Small machine shops and assembly-cell builders use robots to put pins into bores and blanks into chucks. The robot is often some tenths of a millimetre off, and the part jams. They need a pneumatic compliance unit between wrist and gripper. Vented, it lets the tool shift sideways in any direction, without tilting or turning, until the part finds its seat. With air on, it centres the tool and holds it for carrying.

We sell from a catalogue, so the unit must work from one ordinary air valve, with no electrics. We plan 1,500 a year at a works cost of about 120 euros. We are a shop for small milled, turned and ground steel parts. We can't mould rubber walls under 0.8 mm, and press tools pay only above 5,000 parts a year.

| Need | Target or limit |
|---|---|
| Float | circle of 1 mm diameter, +0.9/-0.2 |
| Side hold at 0.5 MPa | 76 N |
| Centring force at 0.5 MPa | at least 30 N |
| Vented, tool pointing down | moves at 6.5 N or less, returns by itself |
| Centre repeats within | ±0.05 mm |
| Payload | 1 kg, centre of mass within 40 mm of the tool face's centre |
| Static overload | 2,310 N onto the tool face, or 7.62 N m |
| Air | up to 0.7 MPa, proof 1.05 MPa, M5 port |
| Duty | 60 cycles a minute, 5 to 60 °C, dry dust |
| Size, floating, without air fitting | 55 x 40 x 27 mm |
| Mass | 150 g |
| Robot plate | four M3 on 12 x 28 mm, two 3 mm pins 28 mm apart |
| Tool plate | four M4 on 40 x 10 mm, two 3 mm pins 20 mm apart; long side square to the robot plate's |
| Optional side bracket | two M3, 20 mm apart, 4 mm from the robot plate |

---

**1. Separate the loads from the float**

The payload is small: 10 N at no more than 50 mm from a guide gives 0.5 N m. The overload of 2,310 N or 7.62 N m sizes the guides. The vented limit of 6.5 N sizes everything that rubs. The 76 N hold sizes the lock.

**2. Cross two rails inside one slider**

The two bolt patterns are long and narrow and cross at right angles, so each becomes a rail. The body is the lower rail, 18 x 34 x 16.1 mm. The table is the upper one, 48 x 18 x 6.7 mm. A slider 30 mm square and 7.3 mm high has a channel in each face. The two straight guides allow x and y and block all rotation.

- A plate floating on a bed of balls is simpler, but it is free to turn.
- Two stock miniature carriages, each about 10 mm high with its rail, leave 7 mm of the 27 mm height. The cylinder's cover and piston alone take 10.3 mm.

The slider's web is 0.8 mm thick in the 1.2 mm between the rails. The stack comes to 24 mm.

**3. Roll, because sliding would stick**

With the payload 40 mm to one side, a plain guide 18.5 mm wide carries 400 / 18.5 = 22 N on each edge. At a friction of 0.15 that drags with over 6 N, more than a light spring can return. So each guide gets two rows of eleven 2 mm balls.

The overload puts 2,310 / (22 x sin 45°) = 148 N on a ball when evenly spread. If both rows bunch at one end at full float, the load sits 1.7 mm off their middle and puts (2,310 / 22 + 2,310 x 1.7 x 10 / 880) / sin 45° = 212 N on an end ball (880 mm² is the sum of the balls' squared distances from the middle). Ten balls a row would have 4 mm of slack instead of 2 mm, and an end ball would take about 280 N. The moment puts 7,620 x 10 / 880 / sin 45° = 122 N on the end balls of bunched rows. On a flat-sided groove, 212 N would press with about 8,200 MPa (Hertz, 1 mm ball radius). The grooves are therefore gothic arches of 1.04 mm radius, which touch each ball at four points. In steel of 55 HRC I expect dents only from about 270 N; that is an estimate to test.

The float is short, so there are no return passages and no cages. Pins 26 mm apart close each row and leave 24 mm between them. Evenly spaced, the balls take 23.2 mm and can roll 0.4 mm each way; they need half the float, 0.35 mm.

**4. Let one ball centre both guides**

A piston lifts a 10 mm ball into a cone under the table. This centres x and y together. A lock for each axis would add a second 10 mm stack and a second set of cylinder parts, against both height and cost.

The ball runs in its own 10.02 mm bore, so the body takes the side load and the short piston sees only thrust. With thrust P and friction µ, a 90° cone holds F = P / ((1 - µ)/(1 + µ) - µ). At µ = 0.1 that is P / 0.72.

- A 60° cone would need about 11 N to move when vented.
- A 120° cone would hold only about 46 N at 0.5 MPa.

At 90°, 0.7 mm of piston stroke gives 0.7 mm of float radius, a circle of 1.4 mm.

**5. Size the thrust**

A 12 mm bore gives 113 mm² x 0.5 MPa = 56.5 N, plus 3 N of spring. The lock then holds 59.5 / 0.72 = 83 N and centres with 45 N. A 10 mm bore would hold 59 N. A 16 mm bore would leave 1 mm of wall in the 18 mm rail.

The spring gives 0.82 N/mm: 3 N when centred and 3.6 N at full float. With about 0.2 N of piston seal drag and 0.1 N from the side seals, the table moves at 3.8 / 0.72 + 0.1 = 5.4 N at the edge of the float.

**6. Fit the cylinder into the lower rail**

From the mounting face upward come a snap ring, an end cover with O-ring, the spring, the piston with its U-cup, and the ball. A collar on the cover stops the piston after 0.7 mm. The ball then blocks the cone, so the float limit is round. Two crossed slots, 3 mm wide and 1 mm deep, let air into the spring's pocket at once and take away half of the collar's 32 mm² face. Under a whole collar the air would first have to seep in, and until then the lock would centre with only about 21 N at full float. Upward, the piston keeps over 0.4 mm of spare travel, so the ball always seats first.

Air enters through a 1.5 mm passage into a 12.6 mm relief. The U-cup, 12.3 mm free, passes this without touching its edge. At proof pressure the cover pushes on the snap ring with 133 mm² x 1.05 MPa = 139 N, or about 13 MPa on the groove's side, since the ring is open over 60°.

The M5 port is in the end of the body, which is fixed to the wrist. The hose never crosses a moving joint, and there are no cables.

**7. Wipe the rails without braking them**

Four rubber lips touch the rail flanks with 0.06 mm of interference. Each is bonded to a 0.3 mm steel strip and presses with about 0.1 N. A lip this thin can't be moulded here, so it is cut from an extruded profile. Collars in the strip take the screw load, so the rubber isn't squeezed.

**8. Making**

- **Body, slider, table:** stainless steel 420. At 1,500 a year they are milled from bar, with threads cut soft, then hardened and ground. Grinding calls for straight tracks that run out at both ends.
- **Piston:** 100Cr6, turned, hardened and ground under the ball.
- **End cover:** aluminium 6061-T6, turned, slotted across the collar and anodised.
- **Front cover:** acetal, turned; it closes the table's centre hole.
- **Spring:** coiled from 0.5 mm stainless wire.
- **Seal strips:** 6,000 a year, so they earn a press tool.
- **Label:** PET film, die cut.
- **Bought:** balls, spring pins, U-cup, O-ring, snap ring and M1.4 screws.

**9. Assembly and service**

1. Press a pin into the far end of each slider track.
2. Hold body and slider in a nest. Measure the tracks, choose the ball gauge, feed both rows together and press the closing pins.
3. Press the front cover into the table, then fit the table and its rows in the same way.
4. From below, insert the greased ball, the piston with seal, the spring, the cover with O-ring and the snap ring.
5. Screw on the side seals, test, and apply the label.

The snap ring gives access to every cylinder seal once the unit is off the wrist. The stack must go back into the nest first: without the ball, nothing stops the rails from sliding out.

**10. Check against the brief**

| Target | Verdict |
|---|---|
| Float | met: 1.4 mm circle, 0.8 to 1.9 mm allowed |
| Hold, 76 N | to be tested: 83 N at µ = 0.1, but only 60 N without friction; 76 N takes at least µ = 0.076, and below that a larger bore |
| Centring, 30 N | to be tested: 45 N near the centre at µ = 0.1; at full float, even with no air on what the slots leave of the collar's face, (97 x 0.5 + 3.6) / 1.32 = 39 N, or 35 N at µ = 0.15 |
| Vented, 6.5 N | to be tested: 5.4 N at µ = 0.1, but 6.6 N, just over the limit, at µ = 0.15, which would call for a softer spring; returns with about 2 N. The balls stand only 0.12 mm apart and may rub, so the force has to be measured with full rows |
| Repeat, ±0.05 mm | to be tested: the ball's play allows ±0.01 mm |
| Payload | met: 0.5 N m puts about 8 N on an end ball, against about 270 N |
| Overload | to be tested: 148 N a ball when evenly spread, and 212 N if both rows bunch at one end at full float, against about 270 N, itself an estimate; the slider's bending has still to be worked out |
| Air | port met; leakage and proof pressure to be tested |
| Duty | to be tested: at 20 mm/s the stroke takes 0.035 s of each 1 s cycle |
| Temperature, dust | to be tested |
| Size | met: 49.4 x 34.1 x 24 mm, within 55 x 40 x 27 mm |
| Mass | met: about 130 g of 150 g |
| Plates and bracket | met: M3 on 12 x 28 mm with pins 28 mm apart; M4 on 40 x 10 mm, square to it, with pins 20 mm apart; bracket M3 20 mm apart, 4 mm up |
| Cost | not costed, so the 120 euros aren't shown until the parts are priced; served by one cylinder for both axes, bar stock, bought balls and few press tools |

These points stay open:

- The hold relies on friction, so the grease matters. Its µ has to be measured before the bore is settled.
- Without cages the balls can bunch up, so the overload test must be run with bunched rows.
- The channel ends are open to dust. They need end wipers, unless the unit passes the dust test without.
- After loss of air only the spring centres the tool. If the wrist is tipped on its side, a 1 kg load sags to the edge of the float. I still have to ask the buyer whether that will do.

The slider's bending sum and every test in the table, centring and overload first, have to be passed before release.

design.py (build123d, millimetres) builds the pieces and their assembly, and ends with product, the parts list, where each made piece names the folder of its shop programs. Its other words: bodies: what moves as one, the first standing still; joins: how the copies of a body hold; joints: a tree, each at 0 in the pose drawn; flexible: thin and springy; stops: copies that meet at the end of a range; followers: pushed along until they touch; springs: their two ends; order: each copy with the way it comes from, and how far; show: about six seconds of the product at work; stands: false if it is held, hung or bolted down; mounted: what a wall, door or bench holds; carries: the load of its use; yearly: how many are made in a year; spec: the ratings, loads, sizes and flows of such a product; drives: what moves each axis; tools: tool points with their payload.

FILE: design.py
"""Pneumatic XY compliance unit with centre lock: 12 mm bore, 1 mm float circle, medium spring.

The slider rolls along the body (y) and the table along the slider (x). Air, or without it a light
spring, lifts a piston that pushes a ball into a cone under the table and so centres both guides.
Tracks, cone, bores and seal lips carry lithium soap grease.
"""
from math import hypot, isclose, radians, sin, sqrt, tan

from build123d import *


# Guides
HEIGHT = 24
RAIL_W = 18
RAIL_CHAMFER = 0.3
LOWER_ROW_Z = 14.5
UPPER_ROW_Z = 19
ROW_OFFSET = 9.25
BALL_D = 2
BALLS_IN_ROW = 11
BALL_PITCH = 2.12  # no cage; the row rolls half the float each way before it reaches a pin
GUIDE_PLAY = 0.001  # across a ball: each guide is measured over its ground tracks and gets the ball gauge that leaves 0 to 0.004 of lift
CONTACT_ANGLE = 45
ARCH_R = 0.52 * BALL_D  # the rating rests on a wheel dressed to this radius
ARCH_OFFSET = ARCH_R - (BALL_D + GUIDE_PLAY) / 2

# Threads: major diameter, pitch, tap drill
M1_4 = (1.4, 0.3, 1.1)
M3 = (3, 0.5, 2.5)
M4 = (4, 0.7, 3.3)
M5 = (5, 0.8, 4.2)
DRILL_POINT = 140
MOUTH_CHAMFER = 0.1
ROOT_R = 0.5  # inside corners of hardened pieces

# Both mounting faces take an ISO 2338 dowel of 3 mm in a hole and another in a slot
DOWEL_D = 3.03  # 3 +0.05/0
DOWEL_DEPTH = 3
DOWEL_SLOT_L = 4

# Body
BODY_L = 34
BODY_H = 16.1
BODY_BOLTS = (12, 28)  # robot side: 4 x M3
BODY_BOLT_DEPTHS = (5, 6.5)  # thread, drill
BODY_DOWEL_Y = BODY_BOLTS[1] / 2
BRACKET_PITCH = 20  # optional bracket: 2 x M3
BRACKET_Z = 4
BRACKET_DEPTHS = (4, 5.5)
PORT_Z = 6.5  # M5 x 0.8 port for a gasket fitting
PORT_DEPTHS = (5, 7.4)
PASSAGE_D = 1.5
PORT_RELIEF_D = 12.6  # the passage opens in this step, where the piston seal passes it without touching
PORT_RELIEF_TOP = 7.4
PISTON_LEAD = 0.6  # length of the unbroken cone that eases the piston seal from there into the bore
REGISTER_D = 13
LEAD_IN = 0.3
RING_Z = 2.2
RING_GROOVE_D = 13.6  # DIN 472, 13 x 1
RING_GROOVE_W = 1.1
BORE_D = 12
BORE_TOP = 13.1
BORE_LEAD = (0.2, 0.5)  # radial, axial: eases the end cover's O-ring into its bore
GUIDE_BORE_D = 10.02  # takes the centring ball's side load; its play vents the room over the piston
GUIDE_BORE_CHAMFER = 0.15

# Slider
SLIDER_W = 30
SLIDER_H = 7.3
SLIDER_Z = (LOWER_ROW_Z + UPPER_ROW_Z) / 2
SLIDER_ROW_Z = UPPER_ROW_Z - SLIDER_Z
SLIDER_CHAMFER = 0.5
CHANNEL_W = 19
WEB_T = 0.8
OPENING_D = 12
FLUTE_R = 0.75  # a shallow flute runs along the middle of each channel's floor
FLUTE_DEPTH = 0.2
TRACK_MOUTH_D = BALL_D + 2 * LEAD_IN  # lead-in at the end where the balls are fed
PIN_D = 2
PIN_L = 5
PIN_WALL = 0.2
PIN_SLIT = 0.15
PIN_PITCH = 26
PIN_MOUTH_D = 2.4
PIN_TIP = 9.3  # clears the rail and bars the balls anywhere from 9.05 to 9.9

# Table
TABLE_L = 48
TABLE_T = 6.7
TABLE_Z = HEIGHT - TABLE_T
TABLE_ROW_Z = UPPER_ROW_Z - TABLE_Z
TABLE_CORNER = 0.5
TABLE_BOLTS = (40, 10)  # tool side: 4 x M4
TABLE_DOWEL_X = 10
RECESS_D = 8
RECESS_DEPTH = 3
THROAT_D = 5
RELIEF = (8.4, 0.6)  # diameter, width: run-out for the wheel, which also takes the front cover's barb
FRONT_COVER_T = 1.2
FRONT_COVER_D = RECESS_D + 0.08  # press fit, 1 % of strain
BARB = (8.26, 0.5)  # diameter, height

# Snap ring, DIN 472 13 x 1, as it sits in its groove
RING_T = 1
RING_BORE_D = 11.3
RING_ECCENTRIC = 0.6
RING_EYES = (2.6, -4.5)
RING_EYE_D = 3.1
RING_HOLE_D = 1.7
RING_BLEND = 0.7

# Lock
STROKE = 0.7
LOCK_BALL_D = 10
LOCK_BALL_Z = 15.5
CONE_ANGLE = 90  # the ball slides on cone and bore: at a friction of 0.1 it holds 83 N at 0.5 MPa, and 4 to 5 N on the spring alone
CONE_SLOPE = tan(radians(CONE_ANGLE / 2))
CONE_APEX = LOCK_BALL_Z + LOCK_BALL_D / 2 / sin(radians(CONE_ANGLE / 2)) - TABLE_Z
FLOAT = round(STROKE * CONE_SLOPE, 2)  # radius of the float circle, whose rated diameter is 1 +0.9/-0.2
PISTON_D = BORE_D - 0.04
PISTON_H = 4.7
SOCKET_FLOOR_D = 4.8  # the ball stands on the flat floor of a 90 degree socket and clears its flank
SOCKET_DEPTH = 2
SOCKET_FLOOR = PISTON_H - SOCKET_DEPTH
PISTON_Z = LOCK_BALL_Z - LOCK_BALL_D / 2 - SOCKET_FLOOR
PISTON_GROOVE_D = 9
PISTON_GROOVE_W = 2.3
PISTON_LAND = (PISTON_H - PISTON_GROOVE_W) / 2
# The piston seal is a U-cup that the air spreads. Vented, it presses with 0.45 N and drags with about 0.2 N, against 3 N of spring.
CUP_H = 2
CUP_HEEL = (11.7, 0.8)  # diameter, height
CUP_LIP_T = (0.45, 0.25)  # root, tip
CUP_PRELOAD = 0.15  # a side; drawn unbent, into bore and groove
COVER_D = REGISTER_D - 0.06
COVER_T = 2.7
COVER_Z = RING_Z + RING_T
COVER_SEAL = (11.5, 1)  # bore, cord; squeezed 25 %
COVER_GROOVE_W = 1.3
SHOULDER_Z = COVER_Z + COVER_T + 0.1
COLLAR_D = 9  # the piston's stop, with the air way round it
COLLAR_TOP = PISTON_Z - STROKE - COVER_Z
COLLAR_SLOT = (3, 1)  # width, depth: two cross the collar, so that air gets under a piston that rests on it
BOSS_D = 5
BOSS_H = 1
TURNED_CHAMFER = 0.2
SPRING_D = 6
SPRING_WIRE = 0.5  # 0.82 N/mm, 3 N as fitted
SPRING_COILS = 4
SPRING_FREE = 9.1
SPRING_L = 5.4
SPRING_POCKET_D = 6.3
COVER_FLOOR = 0.8
SPRING_Z = COVER_Z + COVER_FLOOR
PISTON_POCKET = SPRING_Z + SPRING_L - PISTON_Z

# Side seals; across sizes count from the rail's middle
SEAL_OUTER = 13.9
STRIP_INNER = 9.9
STRIP_T = 0.3
RUBBER_T = 0.5
BAND_OUTER = 11.2
LIP_ROOT = 9.3
LIP_H = 1.8
LIP_T = 0.25
LIP_PRELOAD = 0.06  # drawn unbent, into the rail: a lip presses with 0.1 N, and a guide's pair drags with about 0.1 N
SCREW_PITCH = 21
SCREW_OFFSET = 12.4
SCREW_HOLE_D = 1.5
STRIP_COLLAR_D = SCREW_HOLE_D + STRIP_T  # drawn down through the rubber, so that the screw (0.025 N m) clamps steel on steel
BED_HOLE_D = 2.2
SCREW_L = 2.5
SCREW_DEPTHS = (2.3, 3.2)
SCREW_HEAD = (2, 0.5)  # diameter, height
SCREW_CROSS = (1.3, 0.3, 0.45)  # span, wing, depth

LABEL = (15, 9, 0.1)
LABEL_R = 0.8
LABEL_Z = 6

ON_FLOOR = (Align.CENTER, Align.CENTER, Align.MIN)
SIDES = (-1, 1)
# The slider's lower half is its upper half, turned over and through a right angle.
HALVES = (Location(), Rot(0, 0, 90) * Rot(180, 0, 0))
WALLS = [half * Rot(0, 0, turn) for half in HALVES for turn in (0, 180)]
TRACK_MOUTHS = [half * Pos(SLIDER_W / 2, side * ROW_OFFSET, SLIDER_ROW_Z) * Rot(0, 90, 0) for half in HALVES for side in SIDES]


def point_length(d):
    """How far a drill's point runs past its full diameter."""
    return d / 2 / tan(radians(DRILL_POINT / 2))


def turned(*outline):
    """A solid of revolution about z through (radius, z) corners."""
    with BuildPart() as solid:
        with BuildSketch(Plane.XZ):
            Polygon(*outline, align=None)
        revolve(axis=Axis.Z)
    return solid.part


def rim(part, d, z):
    """A part's round edge of that diameter at that height."""
    return part.edges().filter_by(GeomType.CIRCLE).filter_by(lambda edge: isclose(2 * edge.radius, d) and isclose(edge.arc_center.Z, z))


def tapped_hole(thread, depths):
    """The room of a blind tapped hole that goes down from z = 0."""
    (d, _, core), (tapped, drilled) = thread, depths
    return turned((0, 0), (d / 2 + MOUTH_CHAMFER, 0), (d / 2, -MOUTH_CHAMFER), (d / 2, -tapped), (core / 2, -tapped),
                  (core / 2, -drilled), (0, -drilled - point_length(core)))


def raceways(z):
    """The section of a guide's two ball tracks: gothic arches, with an arc for each of a ball's four contacts."""
    with BuildSketch() as arches:
        Circle(BALL_D)
        for centre in PolarLocations(ARCH_OFFSET, 4, CONTACT_ANGLE).locations:
            with Locations(centre):
                Circle(ARCH_R, mode=Mode.INTERSECT)
    with BuildSketch() as tracks:
        with Locations(*[(side * ROW_OFFSET, z) for side in SIDES]):
            add(arches.sketch)
    return tracks.sketch


def make_body():
    lead_r, lead_z = BORE_LEAD
    groove_top = RING_Z + RING_GROOVE_W
    cylinder = turned((0, 0), (REGISTER_D / 2 + LEAD_IN, 0), (REGISTER_D / 2, LEAD_IN), (REGISTER_D / 2, RING_Z),
                      (RING_GROOVE_D / 2, RING_Z), (RING_GROOVE_D / 2, groove_top), (REGISTER_D / 2 + lead_r, groove_top),
                      (REGISTER_D / 2, groove_top + lead_z), (REGISTER_D / 2, SHOULDER_Z),
                      (PORT_RELIEF_D / 2, SHOULDER_Z), (PORT_RELIEF_D / 2, PORT_RELIEF_TOP),
                      (BORE_D / 2, PORT_RELIEF_TOP + PISTON_LEAD), (BORE_D / 2, BORE_TOP),
                      (GUIDE_BORE_D / 2 + LEAD_IN, BORE_TOP), (GUIDE_BORE_D / 2, BORE_TOP + LEAD_IN),
                      (GUIDE_BORE_D / 2, BODY_H - GUIDE_BORE_CHAMFER), (GUIDE_BORE_D / 2 + GUIDE_BORE_CHAMFER, BODY_H), (0, BODY_H))
    bolt_hole, bracket_hole, port = tapped_hole(M3, BODY_BOLT_DEPTHS), tapped_hole(M3, BRACKET_DEPTHS), tapped_hole(M5, PORT_DEPTHS)
    tracks = raceways(LOWER_ROW_Z)
    port_face = Plane((0, BODY_L / 2, PORT_Z), z_dir=(0, 1, 0))
    with BuildPart() as body:
        with BuildSketch() as plan:
            Rectangle(RAIL_W, BODY_L)
            chamfer(plan.vertices(), RAIL_CHAMFER)
        extrude(amount=BODY_H)
        chamfer(body.edges().filter_by(Plane.XY), RAIL_CHAMFER)
        extrude(Plane.XZ * tracks, amount=BODY_L / 2, both=True, mode=Mode.SUBTRACT)
        add(cylinder, mode=Mode.SUBTRACT)
        fillet(rim(body, BORE_D, BORE_TOP), ROOT_R)
        with GridLocations(*BODY_BOLTS, 2, 2):
            add(bolt_hole, rotation=(180, 0, 0), mode=Mode.SUBTRACT)
        with BuildSketch():
            with Locations((0, -BODY_DOWEL_Y)):
                Circle(DOWEL_D / 2)
            with Locations((0, BODY_DOWEL_Y)):
                SlotOverall(DOWEL_SLOT_L, DOWEL_D, rotation=90)
        extrude(amount=DOWEL_DEPTH, mode=Mode.SUBTRACT)
        with Locations(*[Plane((RAIL_W / 2, side * BRACKET_PITCH / 2, BRACKET_Z), z_dir=(1, 0, 0)) for side in SIDES]):
            add(bracket_hole, mode=Mode.SUBTRACT)
        with Locations(port_face):
            add(port, mode=Mode.SUBTRACT)
        with BuildSketch(port_face):
            Circle(PASSAGE_D / 2)
        extrude(amount=-BODY_L / 2, mode=Mode.SUBTRACT)
    return body.part


def make_slider():
    screw_hole = tapped_hole(M1_4, SCREW_DEPTHS)
    tracks = raceways(SLIDER_ROW_Z)
    track_mouth = turned((0, 0), (TRACK_MOUTH_D / 2, 0), (0, -TRACK_MOUTH_D / 2))
    with BuildPart() as slider:
        with BuildSketch() as plan:
            Rectangle(SLIDER_W, SLIDER_W)
            chamfer(plan.vertices(), SLIDER_CHAMFER)
        extrude(amount=SLIDER_H / 2, both=True)
        chamfer(slider.edges().filter_by(Plane.XY), RAIL_CHAMFER)
        for half in HALVES:
            with BuildSketch(Plane(half * Plane.YZ.location)):
                with Locations((0, WEB_T / 2)):
                    RectangleRounded(CHANNEL_W, SLIDER_H, ROOT_R, align=(Align.CENTER, Align.MIN))
                add(tracks)
                with Locations((0, WEB_T / 2 - FLUTE_DEPTH + FLUTE_R)):
                    Circle(FLUTE_R)
                with Locations(*[(side * SLIDER_W / 2, SLIDER_H / 2) for side in SIDES]):
                    RegularPolygon(SLIDER_CHAMFER, 4)
            extrude(amount=SLIDER_W / 2, both=True, mode=Mode.SUBTRACT)
        with Locations(*TRACK_MOUTHS):
            add(track_mouth, mode=Mode.SUBTRACT)
        Hole(OPENING_D / 2)
        with Locations(*[wall * Pos(side * PIN_PITCH / 2, SLIDER_W / 2, SLIDER_ROW_Z) * Rot(-90, 0, 0) for wall in WALLS for side in SIDES]):
            CounterSinkHole(PIN_D / 2, PIN_MOUTH_D / 2, depth=SLIDER_W / 2 - ROW_OFFSET, counter_sink_angle=90)
        with Locations(*[wall * Pos(side * SCREW_PITCH / 2, SCREW_OFFSET, SLIDER_H / 2) for wall in WALLS for side in SIDES]):
            add(screw_hole, mode=Mode.SUBTRACT)
    return slider.part


def make_table():
    r = M4[0] / 2
    bolt_hole = turned((0, 0), (r + MOUTH_CHAMFER, 0), (r, MOUTH_CHAMFER), (r, TABLE_T - MOUTH_CHAMFER), (r + MOUTH_CHAMFER, TABLE_T), (0, TABLE_T))
    floor = TABLE_T - RECESS_DEPTH
    cone_and_recess = turned((0, 0), (CONE_APEX * CONE_SLOPE, 0), (THROAT_D / 2, CONE_APEX - THROAT_D / 2 / CONE_SLOPE), (THROAT_D / 2, floor),
                             (RECESS_D / 2, floor), (RECESS_D / 2, TABLE_T - MOUTH_CHAMFER), (RECESS_D / 2 + MOUTH_CHAMFER, TABLE_T), (0, TABLE_T))
    tracks = raceways(TABLE_ROW_Z)
    with BuildPart() as table:
        with BuildSketch() as plan:
            Rectangle(TABLE_L, RAIL_W)
            chamfer(plan.vertices(), TABLE_CORNER)
        extrude(amount=TABLE_T)
        chamfer(table.edges().filter_by(Plane.XY), RAIL_CHAMFER)
        extrude(Plane.YZ * tracks, amount=TABLE_L / 2, both=True, mode=Mode.SUBTRACT)
        add(cone_and_recess, mode=Mode.SUBTRACT)
        with Locations((0, 0, floor)):
            Cylinder(RELIEF[0] / 2, RELIEF[1], align=ON_FLOOR, mode=Mode.SUBTRACT)
        with GridLocations(*TABLE_BOLTS, 2, 2):
            add(bolt_hole, mode=Mode.SUBTRACT)
        with BuildSketch(Plane.XY.offset(TABLE_T)):
            with Locations((-TABLE_DOWEL_X, 0)):
                Circle(DOWEL_D / 2)
            with Locations((TABLE_DOWEL_X, 0)):
                SlotOverall(DOWEL_SLOT_L, DOWEL_D)
        extrude(amount=-DOWEL_DEPTH, mode=Mode.SUBTRACT)
    return table.part


def make_piston():
    socket = turned((0, SOCKET_FLOOR), (SOCKET_FLOOR_D / 2, SOCKET_FLOOR), (SOCKET_FLOOR_D / 2 + SOCKET_DEPTH, PISTON_H), (0, PISTON_H))
    with BuildPart() as piston:
        Cylinder(PISTON_D / 2, PISTON_H, align=ON_FLOOR)
        chamfer(piston.edges().filter_by(GeomType.CIRCLE), TURNED_CHAMFER)
        with BuildSketch(Plane.XY.offset(PISTON_H / 2)):
            Circle(BORE_D / 2)
            Circle(PISTON_GROOVE_D / 2, mode=Mode.SUBTRACT)
        extrude(amount=PISTON_GROOVE_W / 2, both=True, mode=Mode.SUBTRACT)
        Cylinder(SPRING_POCKET_D / 2, PISTON_POCKET, align=ON_FLOOR, mode=Mode.SUBTRACT)
        add(socket, mode=Mode.SUBTRACT)
    return piston.part


def make_piston_seal():
    (heel_d, heel_h), (root, tip) = CUP_HEEL, CUP_LIP_T
    inner, outer, fork = PISTON_GROOVE_D / 2, heel_d / 2, CUP_H - heel_h
    inner_edge, outer_edge = inner - CUP_PRELOAD, BORE_D / 2 + CUP_PRELOAD
    return turned((outer, CUP_H), (inner, CUP_H), (inner, fork), (inner_edge, tip), (inner_edge + tip, 0), (inner + root, fork),
                  (outer - root, fork), (outer_edge - tip, 0), (outer_edge, tip), (outer, fork))


def make_end_cover():
    with BuildPart() as cover:
        Cylinder(COVER_D / 2, COVER_T, align=ON_FLOOR)
        chamfer(rim(cover, COVER_D, 0), TURNED_CHAMFER)
        chamfer(rim(cover, COVER_D, COVER_T), MOUTH_CHAMFER)
        Cylinder(COLLAR_D / 2, COLLAR_TOP, align=ON_FLOOR)
        with Locations((0, 0, -BOSS_H)):
            Cylinder(BOSS_D / 2, BOSS_H, align=ON_FLOOR)
        chamfer(cover.edges().sort_by(Axis.Z)[0], TURNED_CHAMFER)
        with BuildSketch(Plane.XY.offset(COVER_T / 2)):
            Circle(REGISTER_D / 2)
            Circle(COVER_SEAL[0] / 2, mode=Mode.SUBTRACT)
        extrude(amount=COVER_GROOVE_W / 2, both=True, mode=Mode.SUBTRACT)
        with Locations((0, 0, COVER_FLOOR)):
            Cylinder(SPRING_POCKET_D / 2, COLLAR_TOP, align=ON_FLOOR, mode=Mode.SUBTRACT)
        slot_w, slot_depth = COLLAR_SLOT
        with Locations((0, 0, COLLAR_TOP - slot_depth)):
            Box(COVER_D, slot_w, slot_depth, align=ON_FLOOR, mode=Mode.SUBTRACT)
            Box(slot_w, COVER_D, slot_depth, align=ON_FLOOR, mode=Mode.SUBTRACT)
    return cover.part


def make_front_cover():
    with BuildPart() as cover:
        Cylinder(FRONT_COVER_D / 2, FRONT_COVER_T, align=ON_FLOOR)
        Cylinder(BARB[0] / 2, BARB[1], align=ON_FLOOR)
        chamfer(cover.edges().sort_by(Axis.Z)[0], LEAD_IN)
    return cover.part


def make_spring():
    with BuildPart() as spring:
        Cylinder(SPRING_D / 2, SPRING_L, align=ON_FLOOR)
        Hole(SPRING_D / 2 - SPRING_WIRE)
    return spring.part


def make_seal_strip():
    with BuildPart() as strip:
        with BuildSketch():
            with Locations((0, STRIP_INNER)):
                Rectangle(SLIDER_W, SEAL_OUTER - STRIP_INNER, align=(Align.CENTER, Align.MIN))
        extrude(amount=STRIP_T)
        with Locations(*[(side * SCREW_PITCH / 2, SCREW_OFFSET, -RUBBER_T) for side in SIDES]):
            Cylinder(STRIP_COLLAR_D / 2, RUBBER_T, align=ON_FLOOR)
            Hole(SCREW_HOLE_D / 2)
    return strip.part


def lip_section():
    """(y, z) corners of the rubber: a bed under the strip, a band over its inner edge, and the lip that leans on the rail."""
    strip_top, band_top, tip = RUBBER_T + STRIP_T, 2 * RUBBER_T + STRIP_T, RAIL_W / 2 - LIP_PRELOAD
    return [(LIP_ROOT, 0), (SEAL_OUTER, 0), (SEAL_OUTER, RUBBER_T), (STRIP_INNER, RUBBER_T), (STRIP_INNER, strip_top), (BAND_OUTER, strip_top),
            (BAND_OUTER, band_top), (LIP_ROOT + LIP_T, band_top), (tip + LIP_T, LIP_H), (tip, LIP_H), (LIP_ROOT, band_top)]


def make_seal_lip():
    with BuildPart() as lip:
        with BuildSketch(Plane.YZ):
            Polygon(*lip_section(), align=None)
        extrude(amount=SLIDER_W / 2, both=True)
        with Locations(*[(side * SCREW_PITCH / 2, SCREW_OFFSET) for side in SIDES]):
            Hole(BED_HOLE_D / 2)
    return lip.part


def make_label():
    with BuildPart() as label:
        with BuildSketch():
            RectangleRounded(*LABEL[:2], LABEL_R)
        extrude(amount=LABEL[2])
    return label.part


def make_snap_ring():
    eyes = [(side * RING_EYES[0], RING_EYES[1]) for side in SIDES]
    with BuildPart() as ring:
        with BuildSketch() as outline:
            Circle(RING_GROOVE_D / 2)
            with Locations((0, -RING_ECCENTRIC)):
                Circle(RING_BORE_D / 2, mode=Mode.SUBTRACT)
            Polygon((0, 0), *[(2 * x, 2 * y) for x, y in eyes], align=None, mode=Mode.SUBTRACT)
            with Locations(*eyes):
                Circle(RING_EYE_D / 2)
                Circle(RING_HOLE_D / 2, mode=Mode.SUBTRACT)
            on_bore = outline.vertices().filter_by(lambda v: isclose(hypot(v.X, v.Y + RING_ECCENTRIC), RING_BORE_D / 2))
            fillet(on_bore.sort_by(Axis.Y)[:2], RING_BLEND)
        extrude(amount=RING_T)
    return ring.part


def make_spring_pin():
    with BuildPart() as pin:
        Cylinder(PIN_D / 2, PIN_L, align=ON_FLOOR)
        chamfer(pin.edges().filter_by(GeomType.CIRCLE), MOUTH_CHAMFER)
        Hole(PIN_D / 2 - PIN_WALL)
        Box(PIN_SLIT, PIN_D, PIN_L, align=(Align.CENTER, Align.MAX, Align.MIN), mode=Mode.SUBTRACT)
    return pin.part


def make_seal_screw():
    (head_d, head_h), (span, wing, deep) = SCREW_HEAD, SCREW_CROSS
    with BuildPart() as screw:
        Cylinder(head_d / 2, head_h, align=ON_FLOOR)
        fillet(screw.edges().sort_by(Axis.Z)[-1], 0.6 * head_h)
        with Locations((0, 0, -SCREW_L)):
            Cylinder(M1_4[0] / 2, SCREW_L, align=ON_FLOOR)
        chamfer(screw.edges().sort_by(Axis.Z)[0], M1_4[1] / 2)
        for plane in (Plane.XZ, Plane.YZ):
            with BuildSketch(plane):
                Polygon((-wing, head_h - deep), (wing, head_h - deep), (span / 2, head_h), (-span / 2, head_h), align=None)
            extrude(amount=wing / 2, both=True, mode=Mode.SUBTRACT)
    return screw.part


def make_ball(d):
    with BuildPart() as ball:
        Sphere(d / 2)
    return ball.part


def make_o_ring(bore, cord):
    with BuildPart() as ring:
        Torus((bore + cord) / 2, cord / 2)
    return ring.part


if __name__ == "__main__":
    guide_ball, pin, strip, lip, screw = make_ball(BALL_D), make_spring_pin(), make_seal_strip(), make_seal_lip(), make_seal_screw()
    walls = [Pos(0, 0, SLIDER_Z) * wall for wall in WALLS]
    row = [(k - (BALLS_IN_ROW - 1) / 2) * BALL_PITCH for k in range(BALLS_IN_ROW)]
    assembly = Compound(children=[
        Location() * make_body(),  # Body-1
        Pos(0, 0, SLIDER_Z) * make_slider(),  # Slider-1
        Pos(0, 0, TABLE_Z) * make_table(),  # Table-1
        Pos(0, 0, HEIGHT - RECESS_DEPTH) * make_front_cover(),  # Front cover-1
        Pos(0, 0, LOCK_BALL_Z) * make_ball(LOCK_BALL_D),  # Centring ball-1
        Pos(0, 0, PISTON_Z) * make_piston(),  # Piston-1
        Pos(0, 0, PISTON_Z + PISTON_H - PISTON_LAND - CUP_H) * make_piston_seal(),  # Piston seal-1
        Pos(0, 0, SPRING_Z) * make_spring(),  # Spring-1
        Pos(0, 0, COVER_Z) * make_end_cover(),  # End cover-1
        Pos(0, 0, COVER_Z + COVER_T / 2) * make_o_ring(*COVER_SEAL),  # Cover seal-1
        Pos(0, 0, RING_Z) * make_snap_ring(),  # Snap ring-1
        Pos(0, -BODY_L / 2, LABEL_Z) * Rot(90, 0, 0) * make_label(),  # Label-1
        *[wall * Pos(x, ROW_OFFSET, SLIDER_ROW_Z) * guide_ball for wall in walls for x in row],  # Guide ball
        *[wall * Pos(side * PIN_PITCH / 2, PIN_TIP, SLIDER_ROW_Z) * Rot(-90, 0, 0) * pin for wall in walls for side in SIDES],  # Spring pin
        *[wall * Pos(0, 0, SLIDER_H / 2 + RUBBER_T) * strip for wall in walls],  # Seal strip
        *[wall * Pos(0, 0, SLIDER_H / 2) * lip for wall in walls],  # Seal lip
        *[wall * Pos(side * SCREW_PITCH / 2, SCREW_OFFSET, SLIDER_H / 2 + RUBBER_T + STRIP_T) * screw for wall in walls for side in SIDES],  # Seal screw
    ])


def copies(name, first, last):
    return [f"{name}-{k}" for k in range(first, last + 1)]


def direction(wall, *way):
    """A way of one slider wall (x along it, y outward, z away from the web) in the product's frame."""
    return [round(v) for v in (WALLS[wall] * Pos(*way)).position]


def press_pin(wall, closing):
    """A wall's pin at the far end of its track, or the one that closes the mouth. Facing walls count their pins in opposite ways."""
    return {"put": [f"Spring pin-{2 * wall + 1 + (wall + closing) % 2}"], "from": direction(wall, 0, 1, 0), "travel": 20}


def fill_guide(first, second):
    """A twin loading tube feeds both rows at once through the tracks' mouths, a ball to each at a time, and two pins close them.
    Facing walls count their balls in opposite ways."""
    near, facing = [copies("Guide ball", wall * BALLS_IN_ROW + 1, (wall + 1) * BALLS_IN_ROW) for wall in (first, second)]
    return [*[{"put": list(pair), "from": direction(first, 1, 0, 0), "travel": 40} for pair in zip(near, reversed(facing))],
            *[press_pin(wall, closing=True) for wall in (first, second)]]


def fit_seal(wall):
    return [{"group": f"side seal {wall + 1}", "steps": [{"put": [f"Seal strip-{wall + 1}"]},
                                                        {"put": [f"Seal lip-{wall + 1}"], "from": direction(wall, 0, -1, 0), "travel": 8}]},
            {"put": [f"@side seal {wall + 1}"], "from": direction(wall, 0, 1, 0), "travel": 20},
            {"put": copies("Seal screw", 2 * wall + 1, 2 * wall + 2), "from": direction(wall, 0, 0, 1), "travel": 20}]


UP, DOWN = [0, 0, 1], [0, 0, -1]
DIAGONAL = round(FLOAT / sqrt(2), 2)
RAIL_STEEL = "stainless steel 420"

product = {
    "name": "Pneumatic XY compliance unit with centre lock",
    "yearly": 1500,
    "pieces": {
        "Body": {"folder": "body", "material": RAIL_STEEL, "finish": "stainless steel"},
        "Slider": {"folder": "slider", "material": RAIL_STEEL, "finish": "stainless steel"},
        "Table": {"folder": "table", "material": RAIL_STEEL, "finish": "stainless steel"},
        "Piston": {"folder": "piston", "material": "bearing steel 100Cr6", "finish": "steel"},
        "End cover": {"folder": "end_cover", "material": "aluminium 6061-T6", "finish": "black anodised"},
        "Front cover": {"folder": "front_cover", "material": "acetal (POM)", "finish": "white plastic"},
        "Spring": {"folder": "spring", "material": "stainless steel 304", "finish": "stainless steel"},
        "Seal strip": {"folder": "seal_strip", "material": "stainless steel 304", "finish": "stainless steel"},
        "Seal lip": {"folder": "seal_lip", "material": "rubber NBR", "finish": "black rubber"},
        "Label": {"folder": "label", "material": "PET", "finish": "white plastic"},
        "Centring ball": {"bought": f"BALL {LOCK_BALL_D}"},
        "Guide ball": {"bought": f"BALL {BALL_D}", "finish": "stainless steel"},  # 440C, ISO 3290 grade 5, in gauges 0.001 apart from -0.015 to +0.015
        "Piston seal": {"bought": f"low-friction pneumatic piston lip seal, U-cup {BORE_D}x{PISTON_GROOVE_D}x{CUP_H}, NBR 70", "material": "rubber NBR",
                        "finish": "black rubber", "grams": 0.08},
        "Cover seal": {"bought": "ORING {}x{}".format(*COVER_SEAL), "material": "rubber NBR"},
        "Snap ring": {"bought": "internal circlip DIN 472 13x1, nickel plated", "material": "spring steel", "finish": "nickel", "grams": 0.4, "flexible": True},
        "Spring pin": {"bought": f"slotted spring pin ISO 13337 {PIN_D}x{PIN_L}, stainless", "material": "stainless steel 420",
                       "finish": "stainless steel", "grams": 0.05},
        "Seal screw": {"bought": f"cross-recess miniature pan head screw JCIS 10-70 M1.4x{SCREW_L}, stainless", "material": "stainless steel 304",
                       "finish": "stainless steel", "grams": 0.04,
                       "threads": [{"male": True, "d": M1_4[0], "pitch": M1_4[1], "from": [0, 0, 0], "to": [0, 0, -SCREW_L]}]},
    },
    # The guide balls roll at half the speed of their guide, and the centring ball lies loose on the piston in a bore of its own
    "bodies": {
        "body": ["Body-1"],
        "slider": ["Slider-1", *copies("Spring pin", 1, 8), *copies("Seal strip", 1, 4), *copies("Seal lip", 1, 4), *copies("Seal screw", 1, 8),
                   *copies("Guide ball", 1, 4 * BALLS_IN_ROW)],
        "table": ["Table-1", "Front cover-1"],
        "piston": ["Piston-1", "Piston seal-1", "Centring ball-1"],
    },
    # The snap ring is closed with pliers and opens into its groove; the pins are drawn closed and hold by their spring;
    # the seal screws also get a drop of weak threadlocker
    "joins": [["Front cover-1", "Table-1", "press"], ["Snap ring-1", "Body-1", "snap"], ["Label-1", "Body-1", "glue"],
              *[[name, "Slider-1", "press"] for name in copies("Spring pin", 1, 8)],
              *[[f"Seal lip-{k}", f"Seal strip-{k}", "glue"] for k in range(1, 5)]],
    # The two float ranges share one circle of radius FLOAT: neither reaches its end unless the other is centred
    "joints": [
        {"name": "float y", "type": "slide", "on": "body", "moves": "slider", "at": [0, 0, LOWER_ROW_Z], "axis": [0, 1, 0], "range": [-FLOAT, FLOAT]},
        {"name": "float x", "type": "slide", "on": "slider", "moves": "table", "at": [0, 0, UPPER_ROW_Z], "axis": [1, 0, 0], "range": [-FLOAT, FLOAT]},
        {"name": "lock", "type": "slide", "on": "body", "moves": "piston", "at": [0, 0, PISTON_Z], "axis": UP, "range": [-STROKE, 0]},
    ],
    "followers": [{"joint": "lock", "between": ["Centring ball-1", "Table-1"], "toward": 1}],
    "stops": [{"joint": "lock", "at": -STROKE, "between": ["Piston-1", "End cover-1"]},
              {"joint": "lock", "at": 0, "between": ["Centring ball-1", "Table-1"]},
              *[{"joint": joint, "at": side * FLOAT, "between": ["Table-1", "Centring ball-1"]} for joint in ("float x", "float y") for side in SIDES]],
    "springs": [{"copy": "Spring-1", "from": ["body", [0, 0, SPRING_Z]], "to": ["piston", [0, 0, SPRING_Z + SPRING_L]]}],
    # The only supply is air at the M5 port, from a 3/2 valve on the robot: 56.5 N at 0.5 MPa, 79 N at 0.7 MPa. There are no electrics.
    "drives": [{"joint": "lock", "by": ["Body-1", "Piston-1"], "rated": 56.5, "peak": 79, "speed": 20, "brake": False}],
    "tools": [{"on": "Table-1", "at": [0, 0, HEIGHT], "payload_kg": 1}],
    # A nest holds body, slider and table in line by their ground faces until the snap ring is in.
    "order": [
        {"put": ["Body-1"]},
        {"group": "pinned slider", "steps": [{"put": ["Slider-1"]},
                                             *[press_pin(wall, closing=False) for wall in range(4)]]},
        {"put": ["@pinned slider"], "from": UP, "travel": 10},
        *fill_guide(2, 3),
        {"group": "covered table", "steps": [{"put": ["Table-1"]}, {"put": ["Front cover-1"], "from": UP, "travel": 8}]},
        {"put": ["@covered table"], "from": UP, "travel": 10},
        *fill_guide(0, 1),
        {"put": ["Centring ball-1"], "from": DOWN, "travel": 25},
        {"group": "sealed piston", "steps": [{"put": ["Piston-1"]}, {"put": ["Piston seal-1"], "from": UP, "travel": 6}]},
        {"put": ["@sealed piston"], "from": DOWN, "travel": 15},
        {"put": ["Spring-1"], "from": DOWN, "travel": 15},
        {"group": "sealed cover", "steps": [{"put": ["End cover-1"]}, {"put": ["Cover seal-1"], "from": DOWN, "travel": 6}]},
        {"put": ["@sealed cover"], "from": DOWN, "travel": 10},
        {"put": ["Snap ring-1"], "from": DOWN, "travel": 8},
        *[step for wall in range(4) for step in fit_seal(wall)],
        {"put": ["Label-1"], "from": [0, -1, 0], "travel": 5},
    ],
    "show": [
        {"move": {"float x": FLOAT}, "seconds": 0.5}, {"move": {"float x": -FLOAT}, "seconds": 0.7}, {"move": {"float x": 0}, "seconds": 0.3},
        {"move": {"float y": FLOAT}, "seconds": 0.5}, {"move": {"float y": -FLOAT}, "seconds": 0.7},
        *[{"move": {"float x": x, "float y": y}, "seconds": 0.35, "steady": True}
          for x, y in [(DIAGONAL, -DIAGONAL), (FLOAT, 0), (DIAGONAL, DIAGONAL), (0, FLOAT), (-DIAGONAL, DIAGONAL), (-FLOAT, 0), (-DIAGONAL, -DIAGONAL)]],
        {"move": {"float x": 0, "float y": 0}, "seconds": 0.8},
    ],
    "stands": False,  # in use it is bolted to the wrist
    "mounted": ["Body-1"],
    "carries": [{"on": ["Table-1"], "newtons": 10}],
    "spec": {"size": [TABLE_L, BODY_L, HEIGHT], "grams": 130, "mates": [["Body-1", "M5"], ["Body-1", "M3"], ["Table-1", "M4"]],
             # Static rating, proof pressure, the rated 7.62 N m as a force at the tool bolts, and the holding force at 0.5 MPa
             "loads": [{"on": "Table-1", "newtons": 2310, "way": DOWN, "at": [0, 0, HEIGHT]}, {"in": "Body-1", "bar": 10.5},
                       {"on": "Table-1", "newtons": 7620 / (TABLE_BOLTS[0] / 2), "way": DOWN, "at": [TABLE_BOLTS[0] / 2, 0, HEIGHT]},
                       {"joint": "float x", "newtons": 76}, {"joint": "float y", "newtons": 76}],
             # The chamber is a dead end: air leaves again by the port
             "flows": [{"of": "air", "bar": 7, "in": [0, BODY_L / 2 - 1, PORT_Z], "out": [0, 0, PISTON_Z - STROKE / 2], "bore": 0.5}]},
}
